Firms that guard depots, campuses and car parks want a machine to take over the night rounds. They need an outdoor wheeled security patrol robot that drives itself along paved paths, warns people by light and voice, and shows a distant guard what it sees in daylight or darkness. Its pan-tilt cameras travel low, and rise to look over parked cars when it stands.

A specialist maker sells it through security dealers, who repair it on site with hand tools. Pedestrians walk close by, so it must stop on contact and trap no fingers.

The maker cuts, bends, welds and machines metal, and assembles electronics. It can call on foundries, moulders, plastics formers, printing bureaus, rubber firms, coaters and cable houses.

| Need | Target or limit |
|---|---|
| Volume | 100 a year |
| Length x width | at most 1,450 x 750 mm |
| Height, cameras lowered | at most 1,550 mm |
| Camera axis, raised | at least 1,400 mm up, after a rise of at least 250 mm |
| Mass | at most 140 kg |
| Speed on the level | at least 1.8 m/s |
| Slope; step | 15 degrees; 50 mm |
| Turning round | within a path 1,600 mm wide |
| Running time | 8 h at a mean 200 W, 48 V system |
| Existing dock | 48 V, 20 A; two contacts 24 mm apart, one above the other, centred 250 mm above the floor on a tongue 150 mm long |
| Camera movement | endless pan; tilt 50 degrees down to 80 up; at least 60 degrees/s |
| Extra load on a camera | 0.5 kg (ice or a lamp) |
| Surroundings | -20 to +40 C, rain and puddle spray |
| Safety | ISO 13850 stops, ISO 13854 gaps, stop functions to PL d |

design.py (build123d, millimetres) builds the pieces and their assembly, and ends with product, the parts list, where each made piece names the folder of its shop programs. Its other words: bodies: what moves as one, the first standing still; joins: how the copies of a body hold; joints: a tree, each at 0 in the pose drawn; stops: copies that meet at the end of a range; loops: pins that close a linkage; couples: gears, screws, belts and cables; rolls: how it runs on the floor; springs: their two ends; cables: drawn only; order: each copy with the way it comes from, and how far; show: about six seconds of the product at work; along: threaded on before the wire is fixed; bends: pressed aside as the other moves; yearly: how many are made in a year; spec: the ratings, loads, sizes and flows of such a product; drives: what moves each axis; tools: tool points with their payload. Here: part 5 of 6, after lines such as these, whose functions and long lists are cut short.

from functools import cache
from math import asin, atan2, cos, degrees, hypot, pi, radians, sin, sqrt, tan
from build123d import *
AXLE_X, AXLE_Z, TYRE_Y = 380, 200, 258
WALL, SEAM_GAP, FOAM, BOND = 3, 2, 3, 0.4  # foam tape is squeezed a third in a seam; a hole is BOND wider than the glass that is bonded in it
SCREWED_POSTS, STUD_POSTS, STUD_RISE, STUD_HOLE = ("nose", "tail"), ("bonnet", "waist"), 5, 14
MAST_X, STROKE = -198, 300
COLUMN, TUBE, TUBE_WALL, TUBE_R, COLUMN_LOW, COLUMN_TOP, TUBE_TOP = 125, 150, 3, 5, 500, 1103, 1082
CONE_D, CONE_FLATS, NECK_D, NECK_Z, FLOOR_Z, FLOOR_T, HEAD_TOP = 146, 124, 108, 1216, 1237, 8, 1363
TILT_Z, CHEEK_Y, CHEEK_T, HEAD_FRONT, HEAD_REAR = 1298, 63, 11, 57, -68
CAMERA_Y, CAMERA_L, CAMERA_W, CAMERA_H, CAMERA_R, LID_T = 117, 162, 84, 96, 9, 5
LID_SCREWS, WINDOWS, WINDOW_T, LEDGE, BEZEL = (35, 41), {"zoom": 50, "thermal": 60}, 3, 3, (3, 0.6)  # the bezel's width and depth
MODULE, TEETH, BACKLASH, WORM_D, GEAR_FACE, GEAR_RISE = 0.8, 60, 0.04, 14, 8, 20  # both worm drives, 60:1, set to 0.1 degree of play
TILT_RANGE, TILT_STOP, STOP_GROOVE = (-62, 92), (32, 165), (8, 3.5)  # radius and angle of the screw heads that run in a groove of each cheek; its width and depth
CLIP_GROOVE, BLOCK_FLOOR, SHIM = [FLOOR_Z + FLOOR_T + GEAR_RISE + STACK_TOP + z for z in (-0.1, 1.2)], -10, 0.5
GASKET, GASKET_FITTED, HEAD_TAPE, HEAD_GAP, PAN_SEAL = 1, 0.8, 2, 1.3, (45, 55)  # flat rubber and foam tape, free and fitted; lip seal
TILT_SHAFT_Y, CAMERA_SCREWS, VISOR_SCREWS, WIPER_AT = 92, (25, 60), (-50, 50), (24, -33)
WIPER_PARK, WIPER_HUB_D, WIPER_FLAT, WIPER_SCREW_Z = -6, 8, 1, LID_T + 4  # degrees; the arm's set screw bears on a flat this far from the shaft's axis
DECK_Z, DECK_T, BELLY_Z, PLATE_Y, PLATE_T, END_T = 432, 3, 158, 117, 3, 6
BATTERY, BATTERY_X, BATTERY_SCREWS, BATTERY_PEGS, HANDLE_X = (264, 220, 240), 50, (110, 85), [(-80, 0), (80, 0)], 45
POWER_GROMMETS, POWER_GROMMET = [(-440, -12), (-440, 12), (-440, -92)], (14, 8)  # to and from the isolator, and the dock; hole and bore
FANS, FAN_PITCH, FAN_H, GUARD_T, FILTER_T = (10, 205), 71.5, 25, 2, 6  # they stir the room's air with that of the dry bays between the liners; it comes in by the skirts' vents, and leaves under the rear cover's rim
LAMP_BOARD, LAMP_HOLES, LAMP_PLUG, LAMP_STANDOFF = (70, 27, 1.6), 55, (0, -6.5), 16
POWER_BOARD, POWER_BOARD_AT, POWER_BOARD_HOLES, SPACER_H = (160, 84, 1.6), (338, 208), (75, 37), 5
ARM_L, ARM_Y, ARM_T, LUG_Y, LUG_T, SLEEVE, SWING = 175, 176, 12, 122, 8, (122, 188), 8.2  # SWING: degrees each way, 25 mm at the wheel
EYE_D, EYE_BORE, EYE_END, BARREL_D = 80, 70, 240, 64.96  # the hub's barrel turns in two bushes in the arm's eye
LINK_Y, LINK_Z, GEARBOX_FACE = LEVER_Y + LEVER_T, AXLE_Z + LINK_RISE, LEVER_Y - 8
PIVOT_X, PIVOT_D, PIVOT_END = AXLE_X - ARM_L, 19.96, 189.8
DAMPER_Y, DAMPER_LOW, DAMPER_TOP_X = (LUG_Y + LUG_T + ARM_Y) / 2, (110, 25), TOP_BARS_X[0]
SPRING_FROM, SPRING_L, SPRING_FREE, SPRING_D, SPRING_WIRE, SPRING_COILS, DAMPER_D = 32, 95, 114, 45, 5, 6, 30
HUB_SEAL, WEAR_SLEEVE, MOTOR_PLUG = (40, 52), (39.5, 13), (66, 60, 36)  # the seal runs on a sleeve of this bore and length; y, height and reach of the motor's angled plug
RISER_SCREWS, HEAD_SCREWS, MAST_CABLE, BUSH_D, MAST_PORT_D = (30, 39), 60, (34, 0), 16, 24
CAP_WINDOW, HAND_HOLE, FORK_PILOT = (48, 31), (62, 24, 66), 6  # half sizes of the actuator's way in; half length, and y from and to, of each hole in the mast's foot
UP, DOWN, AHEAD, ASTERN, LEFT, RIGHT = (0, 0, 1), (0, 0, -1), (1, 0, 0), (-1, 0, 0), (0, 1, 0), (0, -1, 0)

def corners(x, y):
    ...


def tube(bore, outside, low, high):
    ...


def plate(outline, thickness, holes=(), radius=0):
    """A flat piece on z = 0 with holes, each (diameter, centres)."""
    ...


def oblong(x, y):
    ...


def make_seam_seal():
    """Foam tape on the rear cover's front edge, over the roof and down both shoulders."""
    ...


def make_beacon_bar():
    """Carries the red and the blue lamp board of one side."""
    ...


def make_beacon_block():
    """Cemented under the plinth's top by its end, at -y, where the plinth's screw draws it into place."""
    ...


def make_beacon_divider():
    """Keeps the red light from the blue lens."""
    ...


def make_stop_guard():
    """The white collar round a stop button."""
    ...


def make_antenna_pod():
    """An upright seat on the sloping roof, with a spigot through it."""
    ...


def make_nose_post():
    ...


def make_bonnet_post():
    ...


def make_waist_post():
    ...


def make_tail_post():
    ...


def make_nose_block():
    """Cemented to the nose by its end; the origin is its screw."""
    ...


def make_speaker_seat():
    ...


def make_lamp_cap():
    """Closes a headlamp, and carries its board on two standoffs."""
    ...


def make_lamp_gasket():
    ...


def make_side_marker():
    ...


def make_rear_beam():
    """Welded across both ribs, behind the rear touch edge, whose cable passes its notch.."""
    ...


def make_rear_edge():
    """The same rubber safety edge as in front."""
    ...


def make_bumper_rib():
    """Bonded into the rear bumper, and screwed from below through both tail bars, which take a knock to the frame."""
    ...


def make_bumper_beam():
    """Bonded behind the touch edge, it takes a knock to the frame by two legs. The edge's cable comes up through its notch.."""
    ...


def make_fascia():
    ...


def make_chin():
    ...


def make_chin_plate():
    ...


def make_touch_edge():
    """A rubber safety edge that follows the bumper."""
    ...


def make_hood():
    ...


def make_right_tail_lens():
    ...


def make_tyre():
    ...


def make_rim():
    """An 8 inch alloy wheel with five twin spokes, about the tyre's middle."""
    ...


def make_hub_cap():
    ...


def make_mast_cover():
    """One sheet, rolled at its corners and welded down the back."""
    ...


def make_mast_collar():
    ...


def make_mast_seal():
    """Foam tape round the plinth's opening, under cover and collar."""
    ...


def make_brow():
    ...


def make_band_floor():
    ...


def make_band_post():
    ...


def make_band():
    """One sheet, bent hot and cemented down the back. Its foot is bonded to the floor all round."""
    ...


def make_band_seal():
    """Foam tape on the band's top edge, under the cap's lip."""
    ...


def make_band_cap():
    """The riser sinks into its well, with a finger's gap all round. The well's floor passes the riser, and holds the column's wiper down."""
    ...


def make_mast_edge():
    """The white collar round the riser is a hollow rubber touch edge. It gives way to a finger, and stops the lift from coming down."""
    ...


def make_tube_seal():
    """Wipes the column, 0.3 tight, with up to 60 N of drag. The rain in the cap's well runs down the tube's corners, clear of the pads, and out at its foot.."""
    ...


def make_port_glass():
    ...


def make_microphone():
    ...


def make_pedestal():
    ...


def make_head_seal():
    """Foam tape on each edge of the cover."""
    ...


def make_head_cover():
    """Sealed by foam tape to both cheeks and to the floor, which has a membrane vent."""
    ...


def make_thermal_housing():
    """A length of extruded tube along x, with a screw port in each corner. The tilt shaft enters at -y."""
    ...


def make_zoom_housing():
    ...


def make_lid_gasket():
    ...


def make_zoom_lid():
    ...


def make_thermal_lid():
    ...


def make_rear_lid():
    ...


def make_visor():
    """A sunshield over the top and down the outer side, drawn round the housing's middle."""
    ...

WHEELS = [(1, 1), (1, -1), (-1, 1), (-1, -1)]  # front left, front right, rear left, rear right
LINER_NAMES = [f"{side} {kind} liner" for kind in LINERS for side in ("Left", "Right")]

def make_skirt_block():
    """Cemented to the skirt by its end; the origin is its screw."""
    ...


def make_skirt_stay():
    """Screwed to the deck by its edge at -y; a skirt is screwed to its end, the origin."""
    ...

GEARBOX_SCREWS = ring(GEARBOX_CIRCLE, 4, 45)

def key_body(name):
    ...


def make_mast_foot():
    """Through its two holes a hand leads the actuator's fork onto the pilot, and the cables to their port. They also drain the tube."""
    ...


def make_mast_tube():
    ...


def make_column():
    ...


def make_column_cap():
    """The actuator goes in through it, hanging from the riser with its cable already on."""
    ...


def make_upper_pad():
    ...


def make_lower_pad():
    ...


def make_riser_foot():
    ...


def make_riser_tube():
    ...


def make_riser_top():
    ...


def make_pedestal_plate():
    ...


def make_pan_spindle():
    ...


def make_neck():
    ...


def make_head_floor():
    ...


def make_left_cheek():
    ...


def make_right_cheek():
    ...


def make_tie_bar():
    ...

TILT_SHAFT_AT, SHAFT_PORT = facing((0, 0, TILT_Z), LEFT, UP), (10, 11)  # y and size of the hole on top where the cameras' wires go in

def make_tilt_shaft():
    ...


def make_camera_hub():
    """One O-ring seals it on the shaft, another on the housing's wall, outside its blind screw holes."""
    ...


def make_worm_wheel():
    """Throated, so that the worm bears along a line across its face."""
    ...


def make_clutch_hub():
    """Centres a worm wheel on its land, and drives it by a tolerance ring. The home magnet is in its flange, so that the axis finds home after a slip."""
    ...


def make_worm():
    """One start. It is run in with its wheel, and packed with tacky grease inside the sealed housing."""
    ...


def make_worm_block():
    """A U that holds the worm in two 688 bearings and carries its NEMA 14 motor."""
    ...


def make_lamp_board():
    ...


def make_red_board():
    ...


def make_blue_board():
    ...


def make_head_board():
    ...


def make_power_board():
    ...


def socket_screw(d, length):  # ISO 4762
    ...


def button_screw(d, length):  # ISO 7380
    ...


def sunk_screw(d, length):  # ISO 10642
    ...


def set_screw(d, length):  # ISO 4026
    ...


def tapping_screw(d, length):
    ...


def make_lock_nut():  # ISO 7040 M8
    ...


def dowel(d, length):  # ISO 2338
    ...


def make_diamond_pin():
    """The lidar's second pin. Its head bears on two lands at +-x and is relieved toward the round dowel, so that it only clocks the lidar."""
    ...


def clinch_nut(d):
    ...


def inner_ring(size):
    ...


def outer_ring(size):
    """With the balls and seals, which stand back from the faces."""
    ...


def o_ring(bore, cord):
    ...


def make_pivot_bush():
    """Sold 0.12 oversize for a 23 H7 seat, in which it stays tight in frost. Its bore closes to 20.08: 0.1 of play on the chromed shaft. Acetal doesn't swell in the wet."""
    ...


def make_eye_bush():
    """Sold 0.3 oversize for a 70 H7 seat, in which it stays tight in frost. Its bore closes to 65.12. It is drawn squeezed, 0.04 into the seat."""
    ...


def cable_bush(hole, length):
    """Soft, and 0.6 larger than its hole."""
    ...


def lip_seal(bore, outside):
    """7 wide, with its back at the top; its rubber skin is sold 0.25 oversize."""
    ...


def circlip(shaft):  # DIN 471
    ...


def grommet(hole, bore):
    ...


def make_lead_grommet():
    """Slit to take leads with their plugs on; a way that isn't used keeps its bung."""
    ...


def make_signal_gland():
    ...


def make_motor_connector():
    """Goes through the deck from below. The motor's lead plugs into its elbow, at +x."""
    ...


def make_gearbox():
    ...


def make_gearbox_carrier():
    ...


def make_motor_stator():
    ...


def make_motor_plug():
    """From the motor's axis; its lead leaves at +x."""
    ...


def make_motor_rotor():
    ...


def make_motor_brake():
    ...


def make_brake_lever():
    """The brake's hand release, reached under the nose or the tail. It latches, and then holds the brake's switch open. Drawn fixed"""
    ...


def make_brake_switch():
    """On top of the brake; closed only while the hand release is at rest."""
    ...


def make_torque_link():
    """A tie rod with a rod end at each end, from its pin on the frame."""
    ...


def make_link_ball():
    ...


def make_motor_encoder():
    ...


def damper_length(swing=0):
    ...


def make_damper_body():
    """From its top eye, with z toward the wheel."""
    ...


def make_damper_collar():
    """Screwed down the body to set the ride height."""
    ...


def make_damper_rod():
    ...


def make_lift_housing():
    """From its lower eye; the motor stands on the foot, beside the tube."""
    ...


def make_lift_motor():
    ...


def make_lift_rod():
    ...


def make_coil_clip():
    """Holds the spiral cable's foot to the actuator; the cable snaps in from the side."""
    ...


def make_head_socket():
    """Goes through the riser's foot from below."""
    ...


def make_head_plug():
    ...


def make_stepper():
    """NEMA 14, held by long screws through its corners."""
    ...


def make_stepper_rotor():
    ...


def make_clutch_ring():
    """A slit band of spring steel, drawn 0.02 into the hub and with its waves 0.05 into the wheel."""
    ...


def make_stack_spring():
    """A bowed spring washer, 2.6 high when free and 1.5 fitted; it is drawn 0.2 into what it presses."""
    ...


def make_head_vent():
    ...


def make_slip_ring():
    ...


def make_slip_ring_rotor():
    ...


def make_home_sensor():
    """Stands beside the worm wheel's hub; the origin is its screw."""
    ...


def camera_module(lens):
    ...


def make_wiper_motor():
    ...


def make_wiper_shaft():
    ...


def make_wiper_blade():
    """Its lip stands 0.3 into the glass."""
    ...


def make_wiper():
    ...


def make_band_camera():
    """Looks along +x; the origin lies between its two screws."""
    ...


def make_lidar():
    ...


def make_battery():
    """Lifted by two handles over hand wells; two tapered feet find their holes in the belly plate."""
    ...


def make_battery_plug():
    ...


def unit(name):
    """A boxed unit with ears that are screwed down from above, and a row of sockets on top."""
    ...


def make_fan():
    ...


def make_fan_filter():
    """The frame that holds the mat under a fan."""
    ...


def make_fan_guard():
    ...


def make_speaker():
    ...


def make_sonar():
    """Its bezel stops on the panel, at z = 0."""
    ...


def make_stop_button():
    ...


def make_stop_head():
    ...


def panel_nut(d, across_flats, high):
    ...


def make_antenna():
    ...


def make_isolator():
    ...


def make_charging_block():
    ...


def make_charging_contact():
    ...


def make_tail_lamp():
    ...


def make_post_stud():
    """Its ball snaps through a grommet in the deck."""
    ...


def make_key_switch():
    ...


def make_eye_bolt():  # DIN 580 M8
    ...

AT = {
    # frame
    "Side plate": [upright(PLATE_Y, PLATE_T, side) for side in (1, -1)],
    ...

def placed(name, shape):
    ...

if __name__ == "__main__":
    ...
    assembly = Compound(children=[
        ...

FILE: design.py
        *placed("Right tail lens", make_right_tail_lens()),  # Right tail lens
        *placed("Fascia", make_fascia()),  # Fascia
        *placed("Chin plate", make_chin_plate()),  # Chin plate
        *placed("Chin", make_chin()),  # Chin
        *placed("Bumper beam", make_bumper_beam()),  # Bumper beam
        *placed("Rear beam", make_rear_beam()),  # Rear beam
        *placed("Lamp cap", make_lamp_cap()),  # Lamp cap
        *placed("Beacon bar", make_beacon_bar()),  # Beacon bar
        *placed("Beacon block", make_beacon_block()),  # Beacon block
        *placed("Beacon divider", make_beacon_divider()),  # Beacon divider
        *placed("Lamp gasket", make_lamp_gasket()),  # Lamp gasket
        *placed("Lid gasket", make_lid_gasket()),  # Lid gasket
        *placed("Bumper rib", make_bumper_rib()),  # Bumper rib
        *placed("Nose block", make_nose_block()),  # Nose block
        *placed("Speaker seat", make_speaker_seat()),  # Speaker seat
        *placed("Hood", make_hood()),  # Hood
        *placed("Nose post", make_nose_post()),  # Nose post
        *placed("Bonnet post", make_bonnet_post()),  # Bonnet post
        *placed("Waist post", make_waist_post()),  # Waist post
        *placed("Tail post", make_tail_post()),  # Tail post
        *placed("Skirt block", make_skirt_block()),  # Skirt block
        *placed("Skirt stay", make_skirt_stay()),  # Skirt stay
        *placed("Side marker", make_side_marker()),  # Side marker
        *placed("Stop guard", make_stop_guard()),  # Stop guard
        *placed("Antenna pod", make_antenna_pod()),  # Antenna pod
        *placed("Mast foot", make_mast_foot()),  # Mast foot
        *placed("Mast tube", make_mast_tube()),  # Mast tube
        *placed("Column", make_column()),  # Column
        *placed("Column cap", make_column_cap()),  # Column cap
        *placed("Lower pad", make_lower_pad()),  # Lower pad
        *placed("Upper pad", make_upper_pad()),  # Upper pad
        *placed("Mast cover", make_mast_cover()),  # Mast cover
        *placed("Mast collar", make_mast_collar()),  # Mast collar
        *placed("Brow", make_brow()),  # Brow
        *placed("Band post", make_band_post()),  # Band post
        *placed("Band floor", make_band_floor()),  # Band floor
        *placed("Band", make_band()),  # Band
        *placed("Band cap", make_band_cap()),  # Band cap
        *placed("Riser foot", make_riser_foot()),  # Riser foot
        *placed("Riser tube", make_riser_tube()),  # Riser tube
        *placed("Riser top", make_riser_top()),  # Riser top
        *placed("Pedestal plate", make_pedestal_plate()),  # Pedestal plate
        *placed("Pedestal", make_pedestal()),  # Pedestal
        *placed("Pan spindle", make_pan_spindle()),  # Pan spindle
        *placed("Neck", make_neck()),  # Neck
        *placed("Head floor", make_head_floor()),  # Head floor
        *placed("Left cheek", make_left_cheek()),  # Left cheek
        *placed("Right cheek", make_right_cheek()),  # Right cheek
        *placed("Tie bar", make_tie_bar()),  # Tie bar
        *placed("Head cover", make_head_cover()),  # Head cover
        *placed("Worm wheel", make_worm_wheel()),  # Worm wheel
        *placed("Clutch hub", make_clutch_hub()),  # Clutch hub
        *placed("Worm", make_worm()),  # Worm
        *placed("Worm block", make_worm_block()),  # Worm block
        *placed("Tilt shaft", make_tilt_shaft()),  # Tilt shaft
        *placed("Camera hub", make_camera_hub()),  # Camera hub
        *placed("Thermal housing", make_thermal_housing()),  # Thermal housing
        *placed("Zoom housing", make_zoom_housing()),  # Zoom housing
        *placed("Thermal lid", make_thermal_lid()),  # Thermal lid
        *placed("Zoom lid", make_zoom_lid()),  # Zoom lid
        *placed("Rear lid", make_rear_lid()),  # Rear lid
        *placed("Visor", make_visor()),  # Visor
        *placed("Lamp board", make_lamp_board()),  # Lamp board
        *placed("Red board", make_red_board()),  # Red board
        *placed("Blue board", make_blue_board()),  # Blue board
        *placed("Head board", make_head_board()),  # Head board
        *placed("Power board", make_power_board()),  # Power board
        *placed("Pivot bush", make_pivot_bush()),  # Pivot bush
        *placed("Eye bush", make_eye_bush()),  # Eye bush
        *placed("Eye shim", tube(65.2, 85, 0, 1)),  # Eye shim
        *placed("Eye circlip", circlip(65)),  # Eye circlip
        *placed("Torque link", make_torque_link()),  # Torque link
        *placed("Link ball", make_link_ball()),  # Link ball
        *placed("Shaft washer", tube(8.4, 30, 0, 4)),  # Shaft washer
        *placed("Cable bush", cable_bush(BUSH_D, 6)),  # Cable bush
        *placed("Port bush", cable_bush(MAST_PORT_D, 4)),  # Port bush
        *placed("Shaft bush", cable_bush(SHAFT_PORT[1], 5)),  # Shaft bush
        *placed("Pan seal", lip_seal(*PAN_SEAL)),  # Pan seal
        *placed("Worm shim", tube(14, 20, 0, SHIM)),  # Worm shim
        *placed("Clutch ring", make_clutch_ring()),  # Clutch ring
        *placed("Thrust washer", tube(20.1, 35, 0, 1)),  # Thrust washer
        *placed("Stack spring", make_stack_spring()),  # Stack spring
        *placed("Head vent", make_head_vent()),  # Head vent
        *placed("Desiccant", plate(oblong(25, 20), 8, radius=4)),  # Desiccant
        *placed("Seam seal", make_seam_seal()),  # Seam seal
        *placed("Tube seal", make_tube_seal()),  # Tube seal
        *placed("Mast seal", make_mast_seal()),  # Mast seal
        *placed("Band seal", make_band_seal()),  # Band seal
        *placed("Head seal", make_head_seal()),  # Head seal
        *placed("Sill seal", plate(oblong(2, CHEEK_Y), HEAD_TAPE)),  # Sill seal
        *placed("Lamp grommet", grommet(8, 3)),  # Lamp grommet
        *placed("Well grommet", grommet(8, 2.5)),  # Well grommet
        *placed("Fan guard", make_fan_guard()),  # Fan guard
        *placed("Fan filter", make_fan_filter()),  # Fan filter
        *placed("Filter mat", tube(0, 76, 0, FILTER_T - 1)),  # Filter mat
        *placed("Pivot washer", tube(8.4, 30, 0, 1.5)),  # Pivot washer
        *placed("Hub seal", lip_seal(*HUB_SEAL)),  # Hub seal
        *placed("Wear sleeve", tube(WEAR_SLEEVE[0], HUB_SEAL[0], 0, WEAR_SLEEVE[1])),  # Wear sleeve
        *placed("Gearbox key", key_body("gearbox")),  # Gearbox key
        *placed("Hub key", key_body("hub")),  # Hub key
        *placed("Pan circlip", circlip(20)),  # Pan circlip
        *placed("Grommet", grommet(*POWER_GROMMET)),  # Grommet
        *placed("Lead grommet", make_lead_grommet()),  # Lead grommet
        *placed("Signal gland", make_signal_gland()),  # Signal gland
        *placed("Gland nut", panel_nut(16, 20, 5)),  # Gland nut
        *placed("Motor connector", make_motor_connector()),  # Motor connector
        *placed("Connector nut", panel_nut(20, 24, 5)),  # Connector nut
        *placed("Stud grommet", grommet(STUD_HOLE, 8)),  # Stud grommet
        *placed("Post stud", make_post_stud()),  # Post stud
        *placed("Head board spacer", tube(3.2, 6, 0, SPACER_H)),  # Head board spacer
        *placed("Gearbox", make_gearbox()),  # Gearbox
        *placed("Gearbox carrier", make_gearbox_carrier()),  # Gearbox carrier
        *placed("Motor stator", make_motor_stator()),  # Motor stator
        *placed("Motor plug", make_motor_plug()),  # Motor plug
        *placed("Motor rotor", make_motor_rotor()),  # Motor rotor
        *placed("Motor brake", make_motor_brake()),  # Motor brake
        *placed("Brake lever", make_brake_lever()),  # Brake lever
        *placed("Brake switch", make_brake_switch()),  # Brake switch
        *placed("Motor encoder", make_motor_encoder()),  # Motor encoder
        *placed("Damper body", make_damper_body()),  # Damper body
        *placed("Damper collar", make_damper_collar()),  # Damper collar
        *placed("Damper rod", make_damper_rod()),  # Damper rod
        *placed("Rim", make_rim()),  # Rim
        *placed("Tyre", make_tyre()),  # Tyre
        *placed("Hub cap", make_hub_cap()),  # Hub cap
        *placed("Battery", make_battery()),  # Battery
        *placed("Battery plug", make_battery_plug()),  # Battery plug
        *placed("Fan", make_fan()),  # Fan
        *placed("Isolator", make_isolator()),  # Isolator
        *placed("Isolator nut", panel_nut(22, 27, 6)),  # Isolator nut
        *placed("Key switch", make_key_switch()),  # Key switch
        *placed("Key switch nut", panel_nut(22, 26, 6)),  # Key switch nut
        *placed("Tow eye", make_eye_bolt()),  # Tow eye
        *placed("Tow eye nut", panel_nut(8, 13, 6.8)),  # Tow eye nut
        *placed("Charging block", make_charging_block()),  # Charging block
        *placed("Charging contact", make_charging_contact()),  # Charging contact
        *placed("Lidar", make_lidar()),  # Lidar
        *placed("Touch edge", make_touch_edge()),  # Touch edge
        *placed("Rear edge", make_rear_edge()),  # Rear edge
        *placed("Speaker", make_speaker()),  # Speaker
        *placed("Sonar", make_sonar()),  # Sonar
        *placed("Tail lamp", make_tail_lamp()),  # Tail lamp
        *placed("Stop button", make_stop_button()),  # Stop button
        *placed("Stop head", make_stop_head()),  # Stop head
        *placed("Stop nut", panel_nut(22, 26, 6)),  # Stop nut
        *placed("Antenna", make_antenna()),  # Antenna
        *placed("Antenna nut", panel_nut(12, 17, 4)),  # Antenna nut
        *placed("Lift housing", make_lift_housing()),  # Lift housing
        *placed("Lift motor", make_lift_motor()),  # Lift motor
        *placed("Lift rod", make_lift_rod()),  # Lift rod
        *placed("Mast edge", make_mast_edge()),  # Mast edge
        *placed("Coil clip", make_coil_clip()),  # Coil clip
        *placed("Head socket", make_head_socket()),  # Head socket
        *placed("Head socket nut", panel_nut(16, 19, 4)),  # Head socket nut
        *placed("Head plug", make_head_plug()),  # Head plug
        *placed("Band camera", make_band_camera()),  # Band camera
        *placed("Port glass", make_port_glass()),  # Port glass
        *placed("Microphone", make_microphone()),  # Microphone
        *placed("Slip ring", make_slip_ring()),  # Slip ring
        *placed("Slip ring rotor", make_slip_ring_rotor()),  # Slip ring rotor
        *placed("Stepper", make_stepper()),  # Stepper
        *placed("Stepper rotor", make_stepper_rotor()),  # Stepper rotor
        *placed("Home sensor", make_home_sensor()),  # Home sensor
        *placed("Thermal camera", camera_module(46)),  # Thermal camera
        *placed("Zoom camera", camera_module(42)),  # Zoom camera
        *placed("Thermal window", tube(0, WINDOWS["thermal"], 0, WINDOW_T)),  # Thermal window
        *placed("Zoom window", tube(0, WINDOWS["zoom"], 0, WINDOW_T)),  # Zoom window
        *placed("Wiper motor", make_wiper_motor()),  # Wiper motor
        *placed("Wiper shaft", make_wiper_shaft()),  # Wiper shaft
        *placed("Wiper", make_wiper()),  # Wiper
        *placed("Wiper blade", make_wiper_blade()),  # Wiper blade
        *placed("Navigation computer", unit("Navigation computer")),  # Navigation computer
        *placed("Contactor", unit("Contactor")),  # Contactor
        *placed("Main fuse", unit("Main fuse")),  # Main fuse
        *placed("Fuse box", unit("Fuse box")),  # Fuse box
        *placed("Front driver", unit("Front driver")),  # Front driver
        *placed("Rear driver", unit("Rear driver")),  # Rear driver
        *placed("Video computer", unit("Video computer")),  # Video computer
        *placed("Router", unit("Router")),  # Router
        *placed("24 V converter", unit("24 V converter")),  # 24 V converter
        *placed("12 V converter", unit("12 V converter")),  # 12 V converter
        *placed("Amplifier", unit("Amplifier")),  # Amplifier
        *placed("Safety controller", unit("Safety controller")),  # Safety controller
        *placed("Attitude sensor", unit("Attitude sensor")),  # Attitude sensor
        *placed("Chin washer", tube(6.4, 12, 0, 1.6)),  # Chin washer
        *placed("Post insert", tube(6, 7, -12, 0)),  # Post insert
        *placed("Pin nut", make_lock_nut()),  # Pin nut
        *placed("Link nut", make_lock_nut()),  # Link nut
        *placed("Deck nut", clinch_nut(5)),  # Deck nut
        *placed("Liner nut", clinch_nut(5)),  # Liner nut
        *placed("Fan nut", clinch_nut(4)),  # Fan nut
        *placed("Unit nut", clinch_nut(4)),  # Unit nut
        *placed("Brow nut", clinch_nut(3)),  # Brow nut
        *placed("Lamp standoff", tube(3, 4.2, 0, LAMP_STANDOFF)),  # Lamp standoff
        *placed("Board standoff", tube(3, 4.2, 0, DECK_T + SPACER_H)),  # Board standoff
        *placed("Hub bearing inner", inner_ring("6205")),  # Hub bearing inner
        *placed("Hub bearing outer", outer_ring("6205")),  # Hub bearing outer
        *placed("Head bearing inner", inner_ring("6804")),  # Head bearing inner
        *placed("Head bearing outer", outer_ring("6804")),  # Head bearing outer
        *placed("Worm bearing inner", inner_ring("688")),  # Worm bearing inner
        *placed("Worm bearing outer", outer_ring("688")),  # Worm bearing outer
        *placed("Tilt seal", o_ring(20, 2.5)),  # Tilt seal
        *placed("Hub ring", o_ring(20, 2.5)),  # Hub ring
        *placed("Hub face ring", o_ring(40, 1.5)),  # Hub face ring
        *placed("Home magnet", tube(0, 4, 0, 2)),  # Home magnet
        *placed("Lidar dowel", dowel(3, 10)),  # Lidar dowel
        *placed("Diamond pin", make_diamond_pin()),  # Diamond pin
        *placed("Fork pilot", dowel(FORK_PILOT, 16)),  # Fork pilot
        *placed("Block dowel", dowel(3, 16)),  # Block dowel
        *placed("Cheek dowel", dowel(3, 16)),  # Cheek dowel
        *placed("Pivot set screw", set_screw(6, 8)),  # Pivot set screw
        *placed("Belly screw", button_screw(6, 12)),  # Belly screw
        *placed("Liner screw", button_screw(5, 8)),  # Liner screw
        *placed("Deck screw", button_screw(6, 16)),  # Deck screw
        *placed("Pivot screw", button_screw(8, 16)),  # Pivot screw
        *placed("Shaft screw", button_screw(8, 20)),  # Shaft screw
        *placed("Link screw", button_screw(8, 35)),  # Link screw
        *placed("Fork screw", socket_screw(6, 30)),  # Fork screw
        *placed("Fork pin", socket_screw(8, 45)),  # Fork pin
        *placed("Damper pin", socket_screw(8, 80)),  # Damper pin
        *placed("Hub screw", sunk_screw(6, 25)),  # Hub screw
        *placed("Wheel bolt", socket_screw(10, 25)),  # Wheel bolt
        *placed("Bracket screw", button_screw(5, 10)),  # Bracket screw
        *placed("Unit screw", button_screw(4, 8)),  # Unit screw
        *placed("Board screw", button_screw(3, 6)),  # Board screw
        *placed("Fan screw", button_screw(4, 40)),  # Fan screw
        *placed("Lidar screw", socket_screw(6, 14)),  # Lidar screw
        *placed("Seat screw", button_screw(5, 12)),  # Seat screw
        *placed("Post screw", button_screw(6, 16)),  # Post screw
        *placed("Nose screw", button_screw(5, 20)),  # Nose screw
        *placed("Rib screw", socket_screw(6, 30)),  # Rib screw
        *placed("Skirt screw", tapping_screw(4.2, 13)),  # Skirt screw
        *placed("Panel screw", tapping_screw(3.5, 16)),  # Panel screw
        *placed("Plinth screw", button_screw(3, 12)),  # Plinth screw
        *placed("Speaker screw", tapping_screw(3.5, 9.5)),  # Speaker screw
        *placed("Lamp screw", button_screw(3, 6)),  # Lamp screw
        *placed("Cap screw", tapping_screw(2.9, 13)),  # Cap screw
        *placed("Beacon screw", tapping_screw(4.2, 13)),  # Beacon screw
        *placed("Bumper screw", button_screw(6, 20)),  # Bumper screw
        *placed("Fascia screw", tapping_screw(4.2, 13)),  # Fascia screw
        *placed("Chin bolt", socket_screw(6, 20)),  # Chin bolt
        *placed("Brow screw", button_screw(3, 8)),  # Brow screw
        *placed("Charger screw", button_screw(6, 20)),  # Charger screw
        *placed("Chin screw", tapping_screw(3.5, 13)),  # Chin screw
        *placed("Hood screw", tapping_screw(4.2, 16)),  # Hood screw
        *placed("Mast screw", socket_screw(8, 25)),  # Mast screw
        *placed("Lift screw", socket_screw(6, 20)),  # Lift screw
        *placed("Lower pad screw", button_screw(3, 8)),  # Lower pad screw
        *placed("Upper pad screw", button_screw(3, 10)),  # Upper pad screw
        *placed("Pad stop screw", set_screw(3, 8)),  # Pad stop screw
        *placed("Cover screw", tapping_screw(4.2, 13)),  # Cover screw
        *placed("Shroud screw", button_screw(3, 20)),  # Shroud screw
        *placed("Band screw", button_screw(4, 12)),  # Band screw
        *placed("Band camera screw", tapping_screw(2.9, 9.5)),  # Band camera screw
        *placed("Riser screw", socket_screw(6, 16)),  # Riser screw
        *placed("Head screw", button_screw(6, 12)),  # Head screw
        *placed("Pedestal screw", tapping_screw(4.2, 16)),  # Pedestal screw
        *placed("Spindle screw", socket_screw(4, 14)),  # Spindle screw
        *placed("Neck screw", button_screw(4, 16)),  # Neck screw
        *placed("Cheek screw", sunk_screw(4, 16)),  # Cheek screw
        *placed("Head cover screw", socket_screw(3, 20)),  # Head cover screw
        *placed("Head front screw", button_screw(3, 12)),  # Head front screw
        *placed("Stepper screw", socket_screw(3, 35)),  # Stepper screw
        *placed("Worm set screw", set_screw(3, 5)),  # Worm set screw
        *placed("Wiper set screw", set_screw(2.5, 3)),  # Wiper set screw
        *placed("Mesh screw", set_screw(3, 6)),  # Mesh screw
        *placed("Wheel set screw", set_screw(4, 6)),  # Wheel set screw
        *placed("Hub set screw", set_screw(4, 10)),  # Hub set screw
        *placed("Block screw", socket_screw(4, 16)),  # Block screw
        *placed("Sensor screw", button_screw(3, 8)),  # Sensor screw
        *placed("Head board screw", button_screw(3, 12)),  # Head board screw
        *placed("Camera hub screw", sunk_screw(3, 10)),  # Camera hub screw
        *placed("Tilt stop screw", socket_screw(4, 6)),  # Tilt stop screw
        *placed("Camera screw", button_screw(3, 10)),  # Camera screw
        *placed("Lid screw", button_screw(3, 12)),  # Lid screw
        *placed("Visor screw", button_screw(3, 5)),  # Visor screw
    ])


# ======== The product
WHITE, DARK, FRAME, RED = "#f0f0ee paint", "#454547 paint", "black paint", "#a01418 plastic"
GEARMOTOR = "planetary gearbox 30:1, 55 N m, with brushless servo motor 48 V 500 W 3000 rpm, 1.6 N m, 3.7 peak, 1.5 N m spring brake with hand release and its 2 NC switch, angled plug and 1024-line encoder, IP65"
TIE_ROD = "tie rod 175 between centres, with two sealed rod ends, bore 8, balls 16 wide"
DAMPER, WHEEL = "coil-over damper 170 x 32, 8 mm eyes, rubber end stops", "8 inch alloy wheel 5 x 100 with block-tread tyre 400 x 118"
ACTUATOR = "electric linear actuator 24 V, 500 N push and pull, 20 mm/s, stroke 300, 622 closed, self-locking, Hall count and end switches, IP65"  # pinned at both ends: the column is always where the count says
HEAD_SOCKET = "M12 panel socket, 17 ways, IP67, for a 16 mm hole, with its spiral cable"
STEPPER, SLIP_RING = "hybrid stepper motor 35 x 34, 24 V 1 A, 0.18 N m, D shaft 5, through bolts", "capsule slip ring 12.5 mm, 18 ways 2 A, with four Ethernet pairs"
STOP, ANTENNA = "emergency stop button 22 mm, low 30 mm head, twist release, 2 NC", "stub antenna 24 x 80, M12 bulkhead"
ISOLATOR_SWITCH, DOCK, WIPER = "battery isolator switch 48 V 100 A, 22 mm", "docking contact block 48 V 20 A", "camera window wiper with reversing geared motor 12 V, end stops 85 degrees apart and a park sensor"
WIPER_ARM = "sprung wiper arm 64 with blade, for a 3 mm D shaft, its hub tapped M2.5"
RESET, FILTER = "key selector switch 22 mm, IP65: reset, run, tow", "fan filter 80 x 80 x 6 with a washable open-cell mat"
DRIVER = "dual servo driver 48 V, 2 x 15 A, 30 A peak, CAN, two-channel safe torque off, inputs that bar each direction, brake and encoder outputs, IP54"
PACK = "LiFePO4 battery pack 48 V 40 Ah with protection board, thermistor, fused charge port, CAN, two handles, and one latching touch-proof 100 A plug for all its leads"
GLAND, CONNECTOR = "cable gland M16 x 1.5, IP68, with a slit insert for a 5 and a 3 mm lead", "angled bulkhead connector M20 x 1.5 with its plug, 4 ways 30 A and 2 ways 5 A, IP67, for 10 to 14 mm cable"


def made(name, material, finish):
    return {"folder": name.lower().replace(" ", "_"), "material": material, "finish": finish}


def bought(name, material, finish, grams, threads=None):
    return {"bought": name, "material": material, "finish": finish, "grams": grams, **({"threads": threads} if threads else {})}


def tapped(d, points, z, depth):
    return [{"male": False, "d": d, "pitch": {3: 0.5, 4: 0.7, 6: 1}[d], "from": [x, y, z], "to": [x, y, z + depth]} for x, y in points]


def stud(d, pitch, end):
    return [{"male": True, "d": d, "pitch": pitch, "from": [0, 0, end], "to": [0, 0, -0.5]}]


def nut(d, pitch, high):
    return [{"male": False, "d": d, "pitch": pitch, "from": [0, 0, 0], "to": [0, 0, high]}]


def boxed(sold_as, finish, grams):
    return bought(sold_as, "aluminium", finish, grams)


CAMERA_FEET = tapped(3, [(x, 0) for x in CAMERA_SCREWS], WALL - CAMERA_H / 2, 8)
PIECES = {
    **{name: made(name, material, finish) for material, finish, names in [
        ("aluminium 5052-H32", FRAME, ["Side plate", "Bulkhead", "End plate", "Belly plate", *LINER_NAMES, "Deck"]),
        ("aluminium 6061-T6", FRAME, ["Top bar", "Low bar", "Deck bar", "Tail bar", "Pivot collar", "Link bar", "Bumper beam", "Rear beam", "Bumper rib", "Arm sleeve", "Arm plate", "Arm lug", "Arm eye", "Torque lever"]),
        ("aluminium 5052-H32", "aluminium", ["Lidar bracket", "Lamp cap", "Beacon bar"]),
        ("aluminium 6061-T6", WHITE, ["Lidar seat", "Column", "Column cap", "Riser foot", "Riser tube", "Riser top", "Pedestal plate", "Neck", "Left cheek", "Right cheek"]),
        ("alloy steel 42CrMo4", "chrome", ["Pivot shaft"]),
        ("aluminium 6061-T6", "aluminium", ["Fork", "Hub housing", "Mast foot", "Mast tube", "Band post", "Head floor", "Tie bar", "Worm block", "Camera hub"]),
        ("spring steel", "red paint", ["Damper spring"]),
        ("alloy steel 42CrMo4", "blackened steel", ["Wheel shaft", "Worm"]),
        ("mild steel S235", "blackened steel", ["Bearing spacer"]),
        ("aluminium 7075-T6", "dark grey paint", ["Wheel hub"]),
        ("ASA", WHITE, ["Bonnet", "Rear cover", "Nose", "Nose strip"]),
        ("ASA", DARK, ["Front bumper", "Rear bumper", "Left skirt", "Right skirt"]),
        ("PA12", WHITE, ["Left shroud", "Right shroud", "Hood", "Stop guard", "Antenna pod", "Mast collar", "Brow", "Band floor", "Band cap", "Pedestal", "Head cover"]),
        ("acrylic", "clear", ["Left headlamp lens", "Right headlamp lens"]),
        ("PA12", "silver paint", ["Left reflector", "Right reflector"]),
        ("resin", RED, ["Left red beacon", "Right red beacon", "Left tail lens", "Right tail lens"]),
        ("resin", "#1c1ca8 plastic", ["Left blue beacon", "Right blue beacon"]),
        ("PA12", DARK, ["Fascia", "Chin"]),
        ("aluminium 5052-H32", DARK, ["Chin plate"]),
        ("ABS", "black plastic", ["Beacon block", "Beacon divider", "Nose block", "Speaker seat", "Skirt block", "Skirt stay"]),
        ("rubber EPDM", "black rubber", ["Lamp gasket", "Lid gasket", "Tube seal"]),
        ("foam", "black rubber", ["Nose seal", "Corner dam", "Tail dam"]),
        ("ABS", "white plastic", ["Nose post", "Bonnet post", "Waist post", "Tail post"]),
        ("acrylic", "#5a1618 plastic", ["Side marker"]),
        ("acetal (POM)", "white plastic", ["Lower pad", "Upper pad"]),
        ("aluminium 5052-H32", WHITE, ["Mast cover", "Thermal lid", "Zoom lid", "Rear lid", "Visor"]),
        ("acrylic", "#1e1e20 plastic", ["Band"]),
        ("stainless steel 303", "stainless steel", ["Pan spindle", "Tilt shaft", "Clutch hub"]),
        ("aluminium 6063-T6", WHITE, ["Thermal housing", "Zoom housing"]),
        ("FR4", "white plastic", ["Lamp board", "Red board", "Blue board"]),
        ("FR4", "green plastic", ["Head board", "Power board"]),
    ] for name in names},
    "Pivot bush": bought("flanged plain bush 20 x 23 x 21.5, flange 30, acetal, free bore 20.2 and outside 23.12", "acetal (POM)", "grey plastic", 4),
    "Eye bush": bought("flanged plain bush 65 x 70 x 15, flange 78, acetal, free bore 65.42 and outside 70.3", "acetal (POM)", "grey plastic", 13),
    "Eye shim": bought("shim ring 65 x 85 x 1, stainless, DIN 988", "stainless steel", "stainless steel", 18),
    "Eye circlip": bought("shaft circlip DIN 471 65 x 2.5, groove 62 x 2.65, stainless", "stainless spring steel", "stainless steel", 20),
    "Torque link": bought(TIE_ROD, "steel", "zinc steel", 105),
    "Link ball": bought(TIE_ROD, "steel", "chrome", 15),
    "Shaft washer": bought("heavy washer M8, 30 x 4, hardened, zinc steel", "steel", "zinc steel", 20),
    "Cable bush": bought("push-in rubber cable bush for a 16 mm hole", "rubber EPDM", "black rubber", 1),
    "Shaft bush": bought("push-in rubber cable bush for an 11 mm hole", "rubber EPDM", "black rubber", 0.5),
    "Pan seal": bought("rotary shaft seal 45 x 55 x 7, type A, nbr", "rubber NBR", "black rubber", 11),
    "Worm shim": bought("shim ring 14 x 20 x 0.5, steel, DIN 988", "steel", "steel", 0.6),
    "Worm wheel": bought("throated worm wheel, module 0.8, 60 teeth, face 8, for a one-start right-hand worm of 14 pitch diameter, CuSn12, bored 30 H7", "phosphor bronze", "bronze", 82),
    "Clutch ring": {**bought("tolerance ring 28 x 30 x 5, 0.3 thick, slipping at 8 N m", "stainless spring steel", "stainless steel", 1.6), "flexible": True},
    "Thrust washer": bought("thrust washer AS 2035, 20 x 35 x 1", "steel", "ground steel", 5),
    "Stack spring": {**bought("bowed spring washer 20.4 x 28 x 0.5, 2.6 high, 40 N at 1.5", "spring steel", "blackened spring steel", 1.1), "flexible": True},
    "Head vent": bought("membrane vent M6, IP67", "PA6", "white plastic", 1, stud(6, 1, -7)),
    "Desiccant": bought("self-adhesive desiccant pack 50 x 40 x 8", "silica gel", "white plastic", 12),
    "Sill seal": bought("self-adhesive EPDM foam tape 4 x 2, cut to 126", "foam", "grey rubber", 0.2),
    "Seam seal": bought("self-adhesive EPDM foam tape 6 x 3, cut to 950", "foam", "grey rubber", 3),
    "Mast seal": bought("self-adhesive EPDM foam tape 6 x 3, cut to 690", "foam", "grey rubber", 2),
    "Band seal": bought("self-adhesive EPDM foam tape 3 x 2, cut to 860", "foam", "grey rubber", 0.8),
    "Head seal": bought("self-adhesive EPDM foam tape 3 x 2", "foam", "grey rubber", 0.4),
    "Lamp grommet": bought("quick-fit rubber grommet, tapered, for an 8 mm hole in a 3 mm panel and a 3 mm cable", "rubber", "black rubber", 0.6),
    "Well grommet": bought("quick-fit rubber grommet, tapered, for an 8 mm hole in a 3 mm panel and a 2.5 mm cable", "rubber", "black rubber", 0.6),
    "Fan guard": bought("wire finger guard 80 x 80, holes 71.5", "steel", "chrome", 18),
    "Fan filter": bought(FILTER, "PP", "black plastic", 10),
    "Filter mat": bought(FILTER, "foam", "grey rubber", 1),
    "Post stud": bought("ball stud M6 for a panel grommet, ball 9.4", "stainless steel", "stainless steel", 11, [{"male": True, "d": 6, "pitch": 1, "from": [0, 0, 0], "to": [0, 0, 10]}]),
    "Stud grommet": bought("panel grommet for a ball stud, for a 14 mm hole in a 3 mm panel", "rubber EPDM", "black rubber", 1.5),
    "Pivot washer": bought("large or penny washer M8, 30 x 1.5, zinc steel", "steel", "zinc steel", 8),
    "Hub seal": bought("rotary shaft seal 40 x 52 x 7, type A, nbr", "rubber NBR", "black rubber", 12),
    "Wear sleeve": bought("shaft wear sleeve 39.5 x 40 x 13, hard-faced stainless, ground without lead", "stainless steel", "ground steel", 3.2),
    "Gearbox key": bought("parallel key DIN 6885 A 8 x 7 x 28", "steel", "steel", 11.5),
    "Hub key": bought("parallel key DIN 6885 A 8 x 7 x 28", "steel", "steel", 11.5),

    "Pan circlip": bought("shaft circlip DIN 471 20 x 1.2, groove 19 x 1.3", "spring steel", "blackened spring steel", 1.3),
    "Grommet": bought("quick-fit rubber grommet, tapered, for a 14 mm hole in a 3 mm panel and an 8 mm cable", "rubber", "black rubber", 1.5),
    "Lead grommet": bought("slit rubber grommet with four 3 mm ways and bungs, for a 20 mm hole in a 3 mm panel", "rubber", "black rubber", 3),
    "Signal gland": bought(GLAND, "PA6", "black plastic", 8, stud(16, 1.5, -10)),
    "Gland nut": bought(GLAND, "PA6", "black plastic", 1, nut(16, 1.5, 5)),
    "Motor connector": bought(CONNECTOR, "PA6", "black plastic", 45, stud(20, 1.5, -12)),
    "Connector nut": bought(CONNECTOR, "PA6", "black plastic", 1.5, nut(20, 1.5, 5)),
    "Head board spacer": bought("spacer sleeve 3.2 x 6 x 5, nylon", "PA6", "white plastic", 0.1),
    "Gearbox": bought(GEARMOTOR, "steel", "steel", 1100, tapped(6, GEARBOX_SCREWS, GEARBOX_FACE, -12)),
    "Gearbox carrier": bought(GEARMOTOR, "steel", "steel", 550),
    "Motor stator": bought(GEARMOTOR, "aluminium and steel", "black paint", 1150),
    "Motor plug": bought(GEARMOTOR, "PA6", "black plastic", 30),
    "Motor rotor": bought(GEARMOTOR, "steel", "steel", 450),
    "Motor brake": bought(GEARMOTOR, "steel", "grey paint", 480),
    "Brake lever": bought(GEARMOTOR, "steel", "black plastic", 30),
    "Brake switch": bought(GEARMOTOR, "PA6", "black plastic", 8),
    "Motor encoder": bought(GEARMOTOR, "PA6", "black plastic", 60),
    "Damper body": bought(DAMPER, "aluminium", "black paint", 190, [{"male": True, "d": DAMPER_D, "pitch": 1.5, "from": [0, 0, 17], "to": [0, 0, 60]}]),
    "Damper collar": bought(DAMPER, "aluminium", "aluminium", 25, [{"male": False, "d": DAMPER_D, "pitch": 1.5, "from": [0, 0, -8], "to": [0, 0, 5]}]),
    "Damper rod": bought(DAMPER, "steel", "chrome", 170),
    "Rim": bought(WHEEL, "aluminium A356", "chrome", 1420),
    "Tyre": bought(WHEEL, "rubber NR", "#38383a rubber", 2900),
    "Hub cap": bought("snap-in wheel centre cap 52, for a 48 mm hole", "ABS", "black plastic", 8),
    "Battery": bought(PACK, "cells in a steel case", "#24487c paint", 20000, tapped(6, corners(*BATTERY_SCREWS), 0, 12)),
    "Battery plug": bought(PACK, "PA6", "orange plastic", 80),
    "Fan": bought("axial fan 80 x 80 x 25, 24 V 1.5 W, 64 m3/h, IP55", "PBT", "black plastic", 85),
    "Isolator": bought(ISOLATOR_SWITCH, "PA6", "red plastic", 90, stud(22, 1.5, -16)),
    "Isolator nut": bought(ISOLATOR_SWITCH, "PA6", "black plastic", 4, nut(22, 1.5, 6)),
    "Key switch": bought(RESET, "PA6", "black plastic", 50, stud(22, 1.5, -16)),
    "Key switch nut": bought(RESET, "PA6", "grey plastic", 4, nut(22, 1.5, 6)),
    "Tow eye": bought("eye bolt DIN 580 M8, zinc steel", "steel", "zinc steel", 50, stud(8, 1.25, -13)),
    "Charging block": bought(DOCK, "PA6", "black plastic", 80),
    "Charging contact": bought(DOCK, "copper", "copper", 20),
    "Lidar": bought("lidar 12 V 8 W, Ethernet, IP67, 86 x 76", "aluminium and polycarbonate", "#18181a plastic", 560, tapped(6, [(0, 0)], 0, 10)),
    "Diamond pin": bought("diamond locating pin 3 x 10, shank 3 m6, head 2.98 x 4, stainless", "stainless steel", "ground steel", 0.4),
    "Touch edge": bought("safety touch edge 20 x 26, 500 long, 2 NC, self-adhesive", "rubber EPDM", "#38383a rubber", 190),
    "Rear edge": bought("safety touch edge 20 x 26, 420 long, 2 NC, self-adhesive, with a plug", "rubber EPDM", "#38383a rubber", 160),
    "Speaker": bought("weatherproof loudspeaker 96 x 96 x 37, 8 ohm, 15 W", "steel and ferrite", "black paint", 330),
    "Sonar": bought("ultrasonic probe 18 mm, 24 V, RS485, with a plug, in a flanged rubber sleeve", "aluminium", "white paint", 12),
    "Tail lamp": bought("LED marker lamp 12 mm, 24 V 0.5 W", "PC", "red plastic", 6),
    "Stop button": bought(STOP, "PA6", "black plastic", 42, stud(22, 1.5, -14)),
    "Stop head": bought(STOP, "PA6", "red plastic", 9),
    "Stop nut": bought(STOP, "PA6", "grey plastic", 4, nut(22, 1.5, 6)),
    "Antenna": bought(ANTENNA, "ABS", "#48484a plastic", 55, stud(12, 1, -24)),
    "Antenna nut": bought(ANTENNA, "brass", "nickel", 5, nut(12, 1, 4)),
    "Lift housing": bought(ACTUATOR, "aluminium", "aluminium", 875),
    "Lift motor": bought(ACTUATOR, "steel", "black paint", 280),
    "Lift rod": bought(ACTUATOR, "stainless steel", "chrome", 640),
    "Mast edge": bought("safety touch edge 22 x 39, hollow, joined to a ring, 2 NC, self-adhesive", "rubber EPDM", "#f0f0ee rubber", 190),
    "Coil clip": bought("cable clamp for a 33 mm tube and a 6 mm cable", "PA6", "black plastic", 5),
    "Port bush": bought("push-in rubber cable bush for a 24 mm hole", "rubber EPDM", "black rubber", 1.5),
    "Head socket": bought(HEAD_SOCKET, "brass", "nickel", 30, [{"male": True, "d": d, "pitch": pitch, "from": [0, 0, low], "to": [0, 0, high]} for d, pitch, low, high in ((16, 1.5, 2, 16), (12, 1, 16, 23))]),
    "Head socket nut": bought(HEAD_SOCKET, "brass", "nickel", 4, nut(16, 1.5, 4)),
    "Head plug": bought("M12 angled plug, 17 ways, IP67", "PA6", "black plastic", 16, [{"male": False, "d": 12, "pitch": 1, "from": [0, 0, 16], "to": [0, 0, 24]}]),
    "Band camera": bought("wide-angle IP camera module 1080p with audio input, PoE 2 W", "PC", "black plastic", 35),
    "Port glass": bought("stepped tinted glass window 20 x 3, flange 24", "glass", "#050508 plastic", 4),
    "Microphone": bought("sealed microphone capsule 11 x 3, flange 15", "aluminium", "#050508 plastic", 1),
    "Slip ring": bought(SLIP_RING, "ABS", "black plastic", 8),
    "Slip ring rotor": bought(SLIP_RING, "brass", "brass", 4),
    "Stepper": bought(STEPPER, "laminated steel", "black paint", 140),
    "Stepper rotor": bought(STEPPER, "steel", "ground steel", 35),
    "Home sensor": bought("Hall home sensor 3.3 V", "PA6", "black plastic", 2),
    "Thermal camera": bought("thermal camera core 640 x 480, 19 mm lens, 12 V 3 W", "aluminium", "black paint", 260, CAMERA_FEET),
    "Zoom camera": bought("zoom camera block 1080p, 30x, 12 V 5 W", "aluminium", "black paint", 290, CAMERA_FEET),
    "Thermal window": bought("germanium window 60 x 3", "glass", "#202024 plastic", 45),
    "Zoom window": bought("coated glass window 50 x 3", "glass", "#202024 plastic", 15),
    "Wiper motor": bought(WIPER, "steel", "grey paint", 14),
    "Wiper shaft": bought(WIPER, "stainless steel", "stainless steel", 1),
    "Wiper": bought(WIPER_ARM, "stainless steel", "stainless steel", 4, [{"male": False, "d": 2.5, "pitch": 0.45, "from": [0, -WIPER_HUB_D / 2, WIPER_SCREW_Z], "to": [0, -WIPER_FLAT, WIPER_SCREW_Z]}]),
    "Wiper blade": bought(WIPER_ARM, "rubber EPDM", "black rubber", 0.3),
    "Navigation computer": boxed("sealed fanless navigation computer 12 V 45 W", "black paint", 2200),
    "Contactor": boxed("DC contactor 48 V 80 A with precharge, mirror contact and negative bar, coil 24 V, IP67, with terminal boots", "black plastic", 420),
    "Main fuse": boxed("fuse holder with 60 A 80 V fuse, IP67", "black plastic", 90),
    "Fuse box": bought("blade fuse box 80 V, 8 separate ways and a negative bar, IP67, with two 10 A, one 7.5 A and four 5 A fuses", "PA6", "black plastic", 160),
    "Front driver": boxed(DRIVER, "#20508c paint", 680),
    "Rear driver": boxed(DRIVER, "#20508c paint", 680),
    "Video computer": boxed("sealed fanless video computer 12 V 25 W", "black paint", 850),
    "Router": boxed("4G, Wi-Fi and satellite router with 8-port PoE switch, 12 V 20 W, IP54", "grey paint", 420),
    "24 V converter": boxed("DC converter 48 V to 24 V 10 A, fused, IP67", "aluminium", 680),
    "12 V converter": boxed("DC converter 48 V to 12 V 15 A, fused, IP67", "aluminium", 680),
    "Safety controller": boxed("two-channel safety controller 24 V, PL d, with latch and reset, 12 two-channel inputs, a speed monitor for four encoders, force-guided relays 6 A and a feedback loop, IP65", "yellow paint", 320),
    "Amplifier": boxed("audio amplifier 12 V, 2 x 15 W, IP65", "black paint", 130),
    "Attitude sensor": boxed("attitude sensor 5 V, USB, IP67", "red paint", 60),
    **{name: {"bought": size} for size, names in {
        "BEARING 6205": ["Hub bearing inner", "Hub bearing outer"],
        "BEARING 6804": ["Head bearing inner", "Head bearing outer"],
        "BEARING 688": ["Worm bearing inner", "Worm bearing outer"],
        "CLINCH M3": ["Brow nut"],
        "CLINCH M4": ["Fan nut", "Unit nut"],
        "CLINCH M5": ["Deck nut", "Liner nut"],
        "INSERT M6x12": ["Post insert"],
        "ISO7040 M8": ["Pin nut", "Link nut"],
        "ISO10642 M3x10": ["Camera hub screw"],
        "ISO10642 M4x16": ["Cheek screw"],
        "ISO10642 M6x25": ["Hub screw"],
        "ISO2338 3x10": ["Lidar dowel"],
        "ISO2338 3x16": ["Block dowel", "Cheek dowel"],
        "ISO2338 6x16": ["Fork pilot"],
        "ISO4026 M2.5x3": ["Wiper set screw"],
        "ISO4026 M3x5": ["Worm set screw"],
        "ISO4026 M3x6": ["Mesh screw"],
        "ISO4026 M3x8": ["Pad stop screw"],
        "ISO4026 M4x10": ["Hub set screw"],
        "ISO4026 M4x6": ["Wheel set screw"],
        "ISO4026 M6x8": ["Pivot set screw"],
        "ISO4032 M8": ["Tow eye nut"],
        "ISO4762 M10x25": ["Wheel bolt"],
        "ISO4762 M3x20": ["Head cover screw"],
        "ISO4762 M3x35": ["Stepper screw"],
        "ISO4762 M4x14": ["Spindle screw"],
        "ISO4762 M4x16": ["Block screw"],
        "ISO4762 M4x6": ["Tilt stop screw"],
        "ISO4762 M6x14": ["Lidar screw"],
        "ISO4762 M6x16": ["Riser screw"],
        "ISO4762 M6x20": ["Chin bolt", "Lift screw"],
        "ISO4762 M6x30": ["Fork screw", "Rib screw"],
        "ISO4762 M8x25": ["Mast screw"],
        "ISO4762 M8x45": ["Fork pin"],
        "ISO4762 M8x80": ["Damper pin"],
        "ISO7089 M6": ["Chin washer"],
        "ISO7380 M3x10": ["Upper pad screw", "Camera screw"],
        "ISO7380 M3x12": ["Head board screw", "Lid screw", "Head front screw", "Plinth screw"],
        "ISO7380 M3x20": ["Shroud screw"],
        "ISO7380 M3x5": ["Visor screw"],
        "ISO7380 M3x6": ["Board screw", "Lamp screw"],
        "ISO7380 M3x8": ["Brow screw", "Lower pad screw", "Sensor screw"],
        "ISO7380 M4x8": ["Unit screw"],
        "ISO7380 M4x12": ["Band screw"],
        "ISO7380 M4x16": ["Neck screw"],
        "ISO7380 M4x40": ["Fan screw"],
        "ISO7380 M5x10": ["Bracket screw"],
        "ISO7380 M5x12": ["Seat screw"],
        "ISO7380 M5x20": ["Nose screw"],
        "ISO7380 M5x8": ["Liner screw"],
        "ISO7380 M6x12": ["Belly screw", "Head screw"],
        "ISO7380 M6x16": ["Deck screw", "Post screw"],
        "ISO7380 M6x20": ["Bumper screw", "Charger screw"],
        "ISO7380 M8x16": ["Pivot screw"],
        "ISO7380 M8x20": ["Shaft screw"],
        "ISO7380 M8x35": ["Link screw"],
        "MAGNET 4x2": ["Home magnet"],
        "ORING 20x2.5": ["Tilt seal", "Hub ring"],
        "ORING 40x1.5": ["Hub face ring"],
        "STANDOFF M3x16": ["Lamp standoff"],
        "STANDOFF M3x8": ["Board standoff"],
        "TAPPING 2.9x13": ["Cap screw"],
        "TAPPING 2.9x9.5": ["Band camera screw"],
        "TAPPING 3.5x13": ["Chin screw"],
        "TAPPING 3.5x16": ["Panel screw"],
        "TAPPING 3.5x9.5": ["Speaker screw"],
        "TAPPING 4.2x13": ["Skirt screw", "Beacon screw", "Fascia screw", "Cover screw"],
        "TAPPING 4.2x16": ["Hood screw", "Pedestal screw"],
    }.items() for name in names},
}
PIECES["Hood"]["inside"] = "black paint"


def C(*names):
    """All copies of these pieces."""
    return [f"{name}-{k + 1}" for name in names for k in range(len(AT[name]))]


def some(name, *numbers):
    return [f"{name}-{n}" for n in numbers]


def span(name, first, last):
    return some(name, *range(first, last + 1))


def share(k, of, *names):
    """The copies of these pieces that belong to the k-th of so many like sets."""
    return [copy for name in names for copy in C(name)[k * len(AT[name]) // of:(k + 1) * len(AT[name]) // of]]


def place_of(copy):
    name, number = copy.rsplit("-", 1)
    return AT[name][int(number) - 1]


def listed(vector):
    return [round(v, 4) for v in Vector(vector)]


def spot(copy, *point):
    return listed((place_of(copy) * Pos(*point)).position)


def axis_of(copy, way=UP):
    return listed(Vector(spot(copy, *way)) - place_of(copy).position)


CORNERS = ["front left", "front right", "rear left", "rear right"]
HEAD_DRIVES = ["pan", "tilt"]
WORM_SET = ("Worm", "Worm bearing inner", "Stepper rotor", "Worm set screw")
WHEEL_SET = ("Worm wheel", "Clutch hub", "Clutch ring", "Thrust washer", "Stack spring", "Wheel set screw", "Home magnet")
BODIES = {
    "chassis": C("Side plate"),
    "column": C("Column", "Column cap", "Lower pad", "Lift rod", "Riser foot", "Riser tube", "Riser top", "Riser screw", "Head screw", "Pedestal plate", "Pedestal", "Pedestal screw", "Spindle screw", "Pan spindle", "Slip ring", "Pan seal", "Pan circlip")
    + C("Lower pad screw", "Head socket", "Head socket nut", "Head plug") + ["Fork-6", "Fork pin-6", "Pin nut-6"] + some("Head bearing inner", 1, 2) + share(0, 2, *WHEEL_SET),
    "head": C("Neck", "Head floor", "Neck screw", "Left cheek", "Right cheek", "Tie bar", "Cheek screw", "Head cover", "Head seal", "Worm shim", "Head cover screw", "Head front screw", "Head bearing outer", "Tilt seal", "Worm block", "Worm bearing outer", "Stepper", "Stepper screw",
              "Block screw", "Mesh screw", "Home sensor", "Sensor screw", "Head board", "Head board spacer", "Head board screw", "Slip ring rotor", "Block dowel", "Cheek dowel", "Head vent", "Sill seal"),
    "cameras": C("Tilt shaft", "Shaft bush", "Lid gasket", "Camera hub", "Camera hub screw", "Hub set screw", "Thermal housing", "Zoom housing", "Thermal camera", "Zoom camera", "Camera screw", "Thermal lid", "Zoom lid", "Rear lid", "Thermal window", "Zoom window",
                 "Lid screw", "Visor", "Visor screw", "Wiper motor", "Hub ring", "Hub face ring", "Tilt stop screw", "Desiccant") + some("Head bearing inner", 3, 4) + share(1, 2, *WHEEL_SET),
    "wiper": C("Wiper shaft", "Wiper", "Wiper blade", "Wiper set screw"),
    **{f"{name} worm": share(k, 2, *WORM_SET) for k, name in enumerate(HEAD_DRIVES)},
}
JOINTS = [
    {"name": "lift", "type": "slide", "on": "chassis", "moves": "column", "at": [MAST_X, 0, COLUMN_TOP], "axis": UP, "range": [0, STROKE]},
    {"name": "pan", "type": "hinge", "on": "column", "moves": "head", "at": [MAST_X, 0, NECK_Z], "axis": UP},
    {"name": "tilt", "type": "hinge", "on": "head", "moves": "cameras", "at": [MAST_X, 0, TILT_Z], "axis": RIGHT, "range": list(TILT_RANGE)},
    {"name": "wiper", "type": "hinge", "on": "cameras", "moves": "wiper", "at": spot("Wiper-1", 0, 0, 0), "axis": AHEAD, "range": [0, 85]},
    *[{"name": f"{name} worm", "type": "hinge", "on": "head", "moves": f"{name} worm", "at": spot(f"Worm-{k + 1}", 0, 0, 0), "axis": axis_of(f"Worm-{k + 1}")} for k, name in enumerate(HEAD_DRIVES)],
]
COUPLES = [{"follows": f"{name} worm", "drive": name, "ratio": TEETH, "between": [f"Worm-{k + 1}", f"Worm wheel-{k + 1}"]} for k, name in enumerate(HEAD_DRIVES)]
DRIVE_LIST = [
    {"joint": "lift", "by": ["Lift housing-1", "Lift rod-1"], "rated": 500, "peak": 650, "speed": 20, "brake": True},  # it has no brake: its screw locks itself
    *[{"joint": name, "by": [f"Stepper-{k + 1}", f"Stepper rotor-{k + 1}"], "rated": 2.2, "peak": 4, "speed": 70, "brake": True} for k, name in enumerate(HEAD_DRIVES)],  # 0.09 and 0.17 N m x 60 x 0.4; no brakes: the worms lock themselves
    {"joint": "wiper", "by": ["Wiper motor-1", "Wiper shaft-1"], "rated": 0.05, "peak": 0.1, "speed": 180},
]
LOOPS, SPRINGS, STOP_LIST = [], [], [{"joint": "tilt", "at": end, "between": ["Tilt stop screw-1", "Left cheek-1"]} for end in TILT_RANGE]
for k, (corner, (fore, side)) in enumerate(zip(CORNERS, WHEELS)):
    n, arm, wheel, rotor, damper, rod = k + 1, f"{corner} arm", f"{corner} wheel", f"{corner} rotor", f"{corner} damper", f"{corner} damper rod"
    hub, link = f"{corner} hub", f"{corner} link"
    BODIES[arm] = share(k, 4, "Arm sleeve", "Arm plate", "Arm lug", "Arm eye", "Pivot bush", "Eye bush", "Damper pin") + some("Pin nut", 6 + n)
    BODIES[hub] = (share(k, 4, "Hub housing", "Gearbox", "Motor stator", "Motor plug", "Motor brake", "Brake lever", "Brake switch", "Motor encoder", "Torque lever", "Hub screw", "Hub bearing outer", "Hub seal", "Eye shim", "Eye circlip", "Link nut")
                   + some("Link ball", 2 * n) + some("Link screw", 2 * n))
    BODIES[wheel] = share(k, 4, "Gearbox carrier", "Wheel shaft", "Gearbox key", "Hub key", "Bearing spacer", "Hub bearing inner", "Wheel hub", "Wear sleeve", "Rim", "Tyre", "Hub cap", "Wheel bolt", "Shaft washer", "Shaft screw")
    BODIES.update({link: some("Torque link", n), rotor: some("Motor rotor", n), damper: share(k, 4, "Damper body", "Damper collar", "Damper spring"), rod: some("Damper rod", n)})
    axle, top = [fore * AXLE_X, side * TYRE_Y, AXLE_Z], spot(f"Damper body-{n}", 0, 0, 0)
    JOINTS += [
        {"name": arm, "type": "hinge", "on": "chassis", "moves": arm, "at": [fore * PIVOT_X, side * DAMPER_Y, AXLE_Z], "axis": [0, -fore, 0], "range": [-SWING, SWING]},
        {"name": hub, "type": "hinge", "on": arm, "moves": hub, "at": [fore * AXLE_X, side * (ARM_Y + EYE_END) / 2, AXLE_Z], "axis": LEFT, "range": [-SWING, SWING]},
        {"name": link, "type": "hinge", "on": "chassis", "moves": link, "at": spot(f"Torque link-{n}", 0, 0, 0), "axis": LEFT, "range": [-SWING, SWING]},
        {"name": wheel, "type": "hinge", "on": hub, "moves": wheel, "at": axle, "axis": LEFT},
        {"name": rotor, "type": "hinge", "on": hub, "moves": rotor, "at": axle, "axis": LEFT},
        {"name": damper, "type": "hinge", "on": "chassis", "moves": damper, "at": top, "axis": LEFT},
        {"name": rod, "type": "slide", "on": damper, "moves": rod, "at": top, "axis": axis_of(f"Damper body-{n}"), "range": [damper_length(s * SWING) - damper_length() for s in (1, -1)]},
    ]
    LOOPS += [{"between": [rod, arm], "at": spot(f"Damper rod-{n}", 0, 0, damper_length()), "axis": LEFT}, {"between": [link, hub], "at": spot(f"Torque link-{n}", ARM_L, 0, 0), "axis": LEFT}]
    SPRINGS.append({"copy": f"Damper spring-{n}", "from": [damper, spot(f"Damper spring-{n}", 0, 0, 0)], "to": [rod, spot(f"Damper spring-{n}", 0, 0, SPRING_L)]})
    STOP_LIST += [{"joint": joint, "at": s * SWING, "between": [f"Damper rod-{n}", f"Damper body-{n}"]} for joint in (arm, hub, link) for s in (1, -1)]
    COUPLES.append({"follows": rotor, "drive": wheel, "ratio": 30, "between": [f"Motor rotor-{n}", f"Gearbox carrier-{n}"], "unit": True})
    DRIVE_LIST.append({"joint": wheel, "by": [f"Motor stator-{n}", f"Motor rotor-{n}"], "rated": 44, "peak": 100, "speed": 600, "brake": True})  # 1.6 and 3.7 N m x 30 x 0.92; a turn on the spot takes 41 on dry asphalt


def joined(how, firsts, seconds):
    """Pairs off two lists; the shorter one is shared out evenly."""
    count = max(len(firsts), len(seconds))
    return [[firsts[k * len(firsts) // count], seconds[k * len(seconds) // count], how] for k in range(count)]


def sides(*names):
    return [f"{side} {name}-1" for side in ("Left", "Right") for name in names]


JOINS = [
    # TIG fillet welds
    *[[bar, plate_, "weld"] for bar in C("Top bar", "Low bar", "Deck bar", "Tail bar", "Link bar", "Bulkhead", "End plate") for plate_ in C("Side plate")],
    *joined("weld", C("Pivot collar"), C("Side plate") * 2), *joined("weld", C("Arm plate"), C("Arm sleeve")), *joined("weld", C("Arm lug"), C("Arm sleeve")),
    *joined("weld", C("Arm eye"), C("Arm plate")), *joined("weld", C("Bumper rib"), C("Rear beam")),
    *joined("weld", C("Mast tube", "Column cap", "Riser foot", "Riser top"), C("Mast foot", "Column") + C("Riser tube") * 2),
    # pressed in
    *joined("press", C("Pivot bush"), C("Arm sleeve")), *joined("press", C("Hub bearing outer"), C("Hub housing")), *joined("press", C("Hub seal"), C("Hub housing")), *joined("press", C("Hub bearing inner"), C("Wheel shaft")),
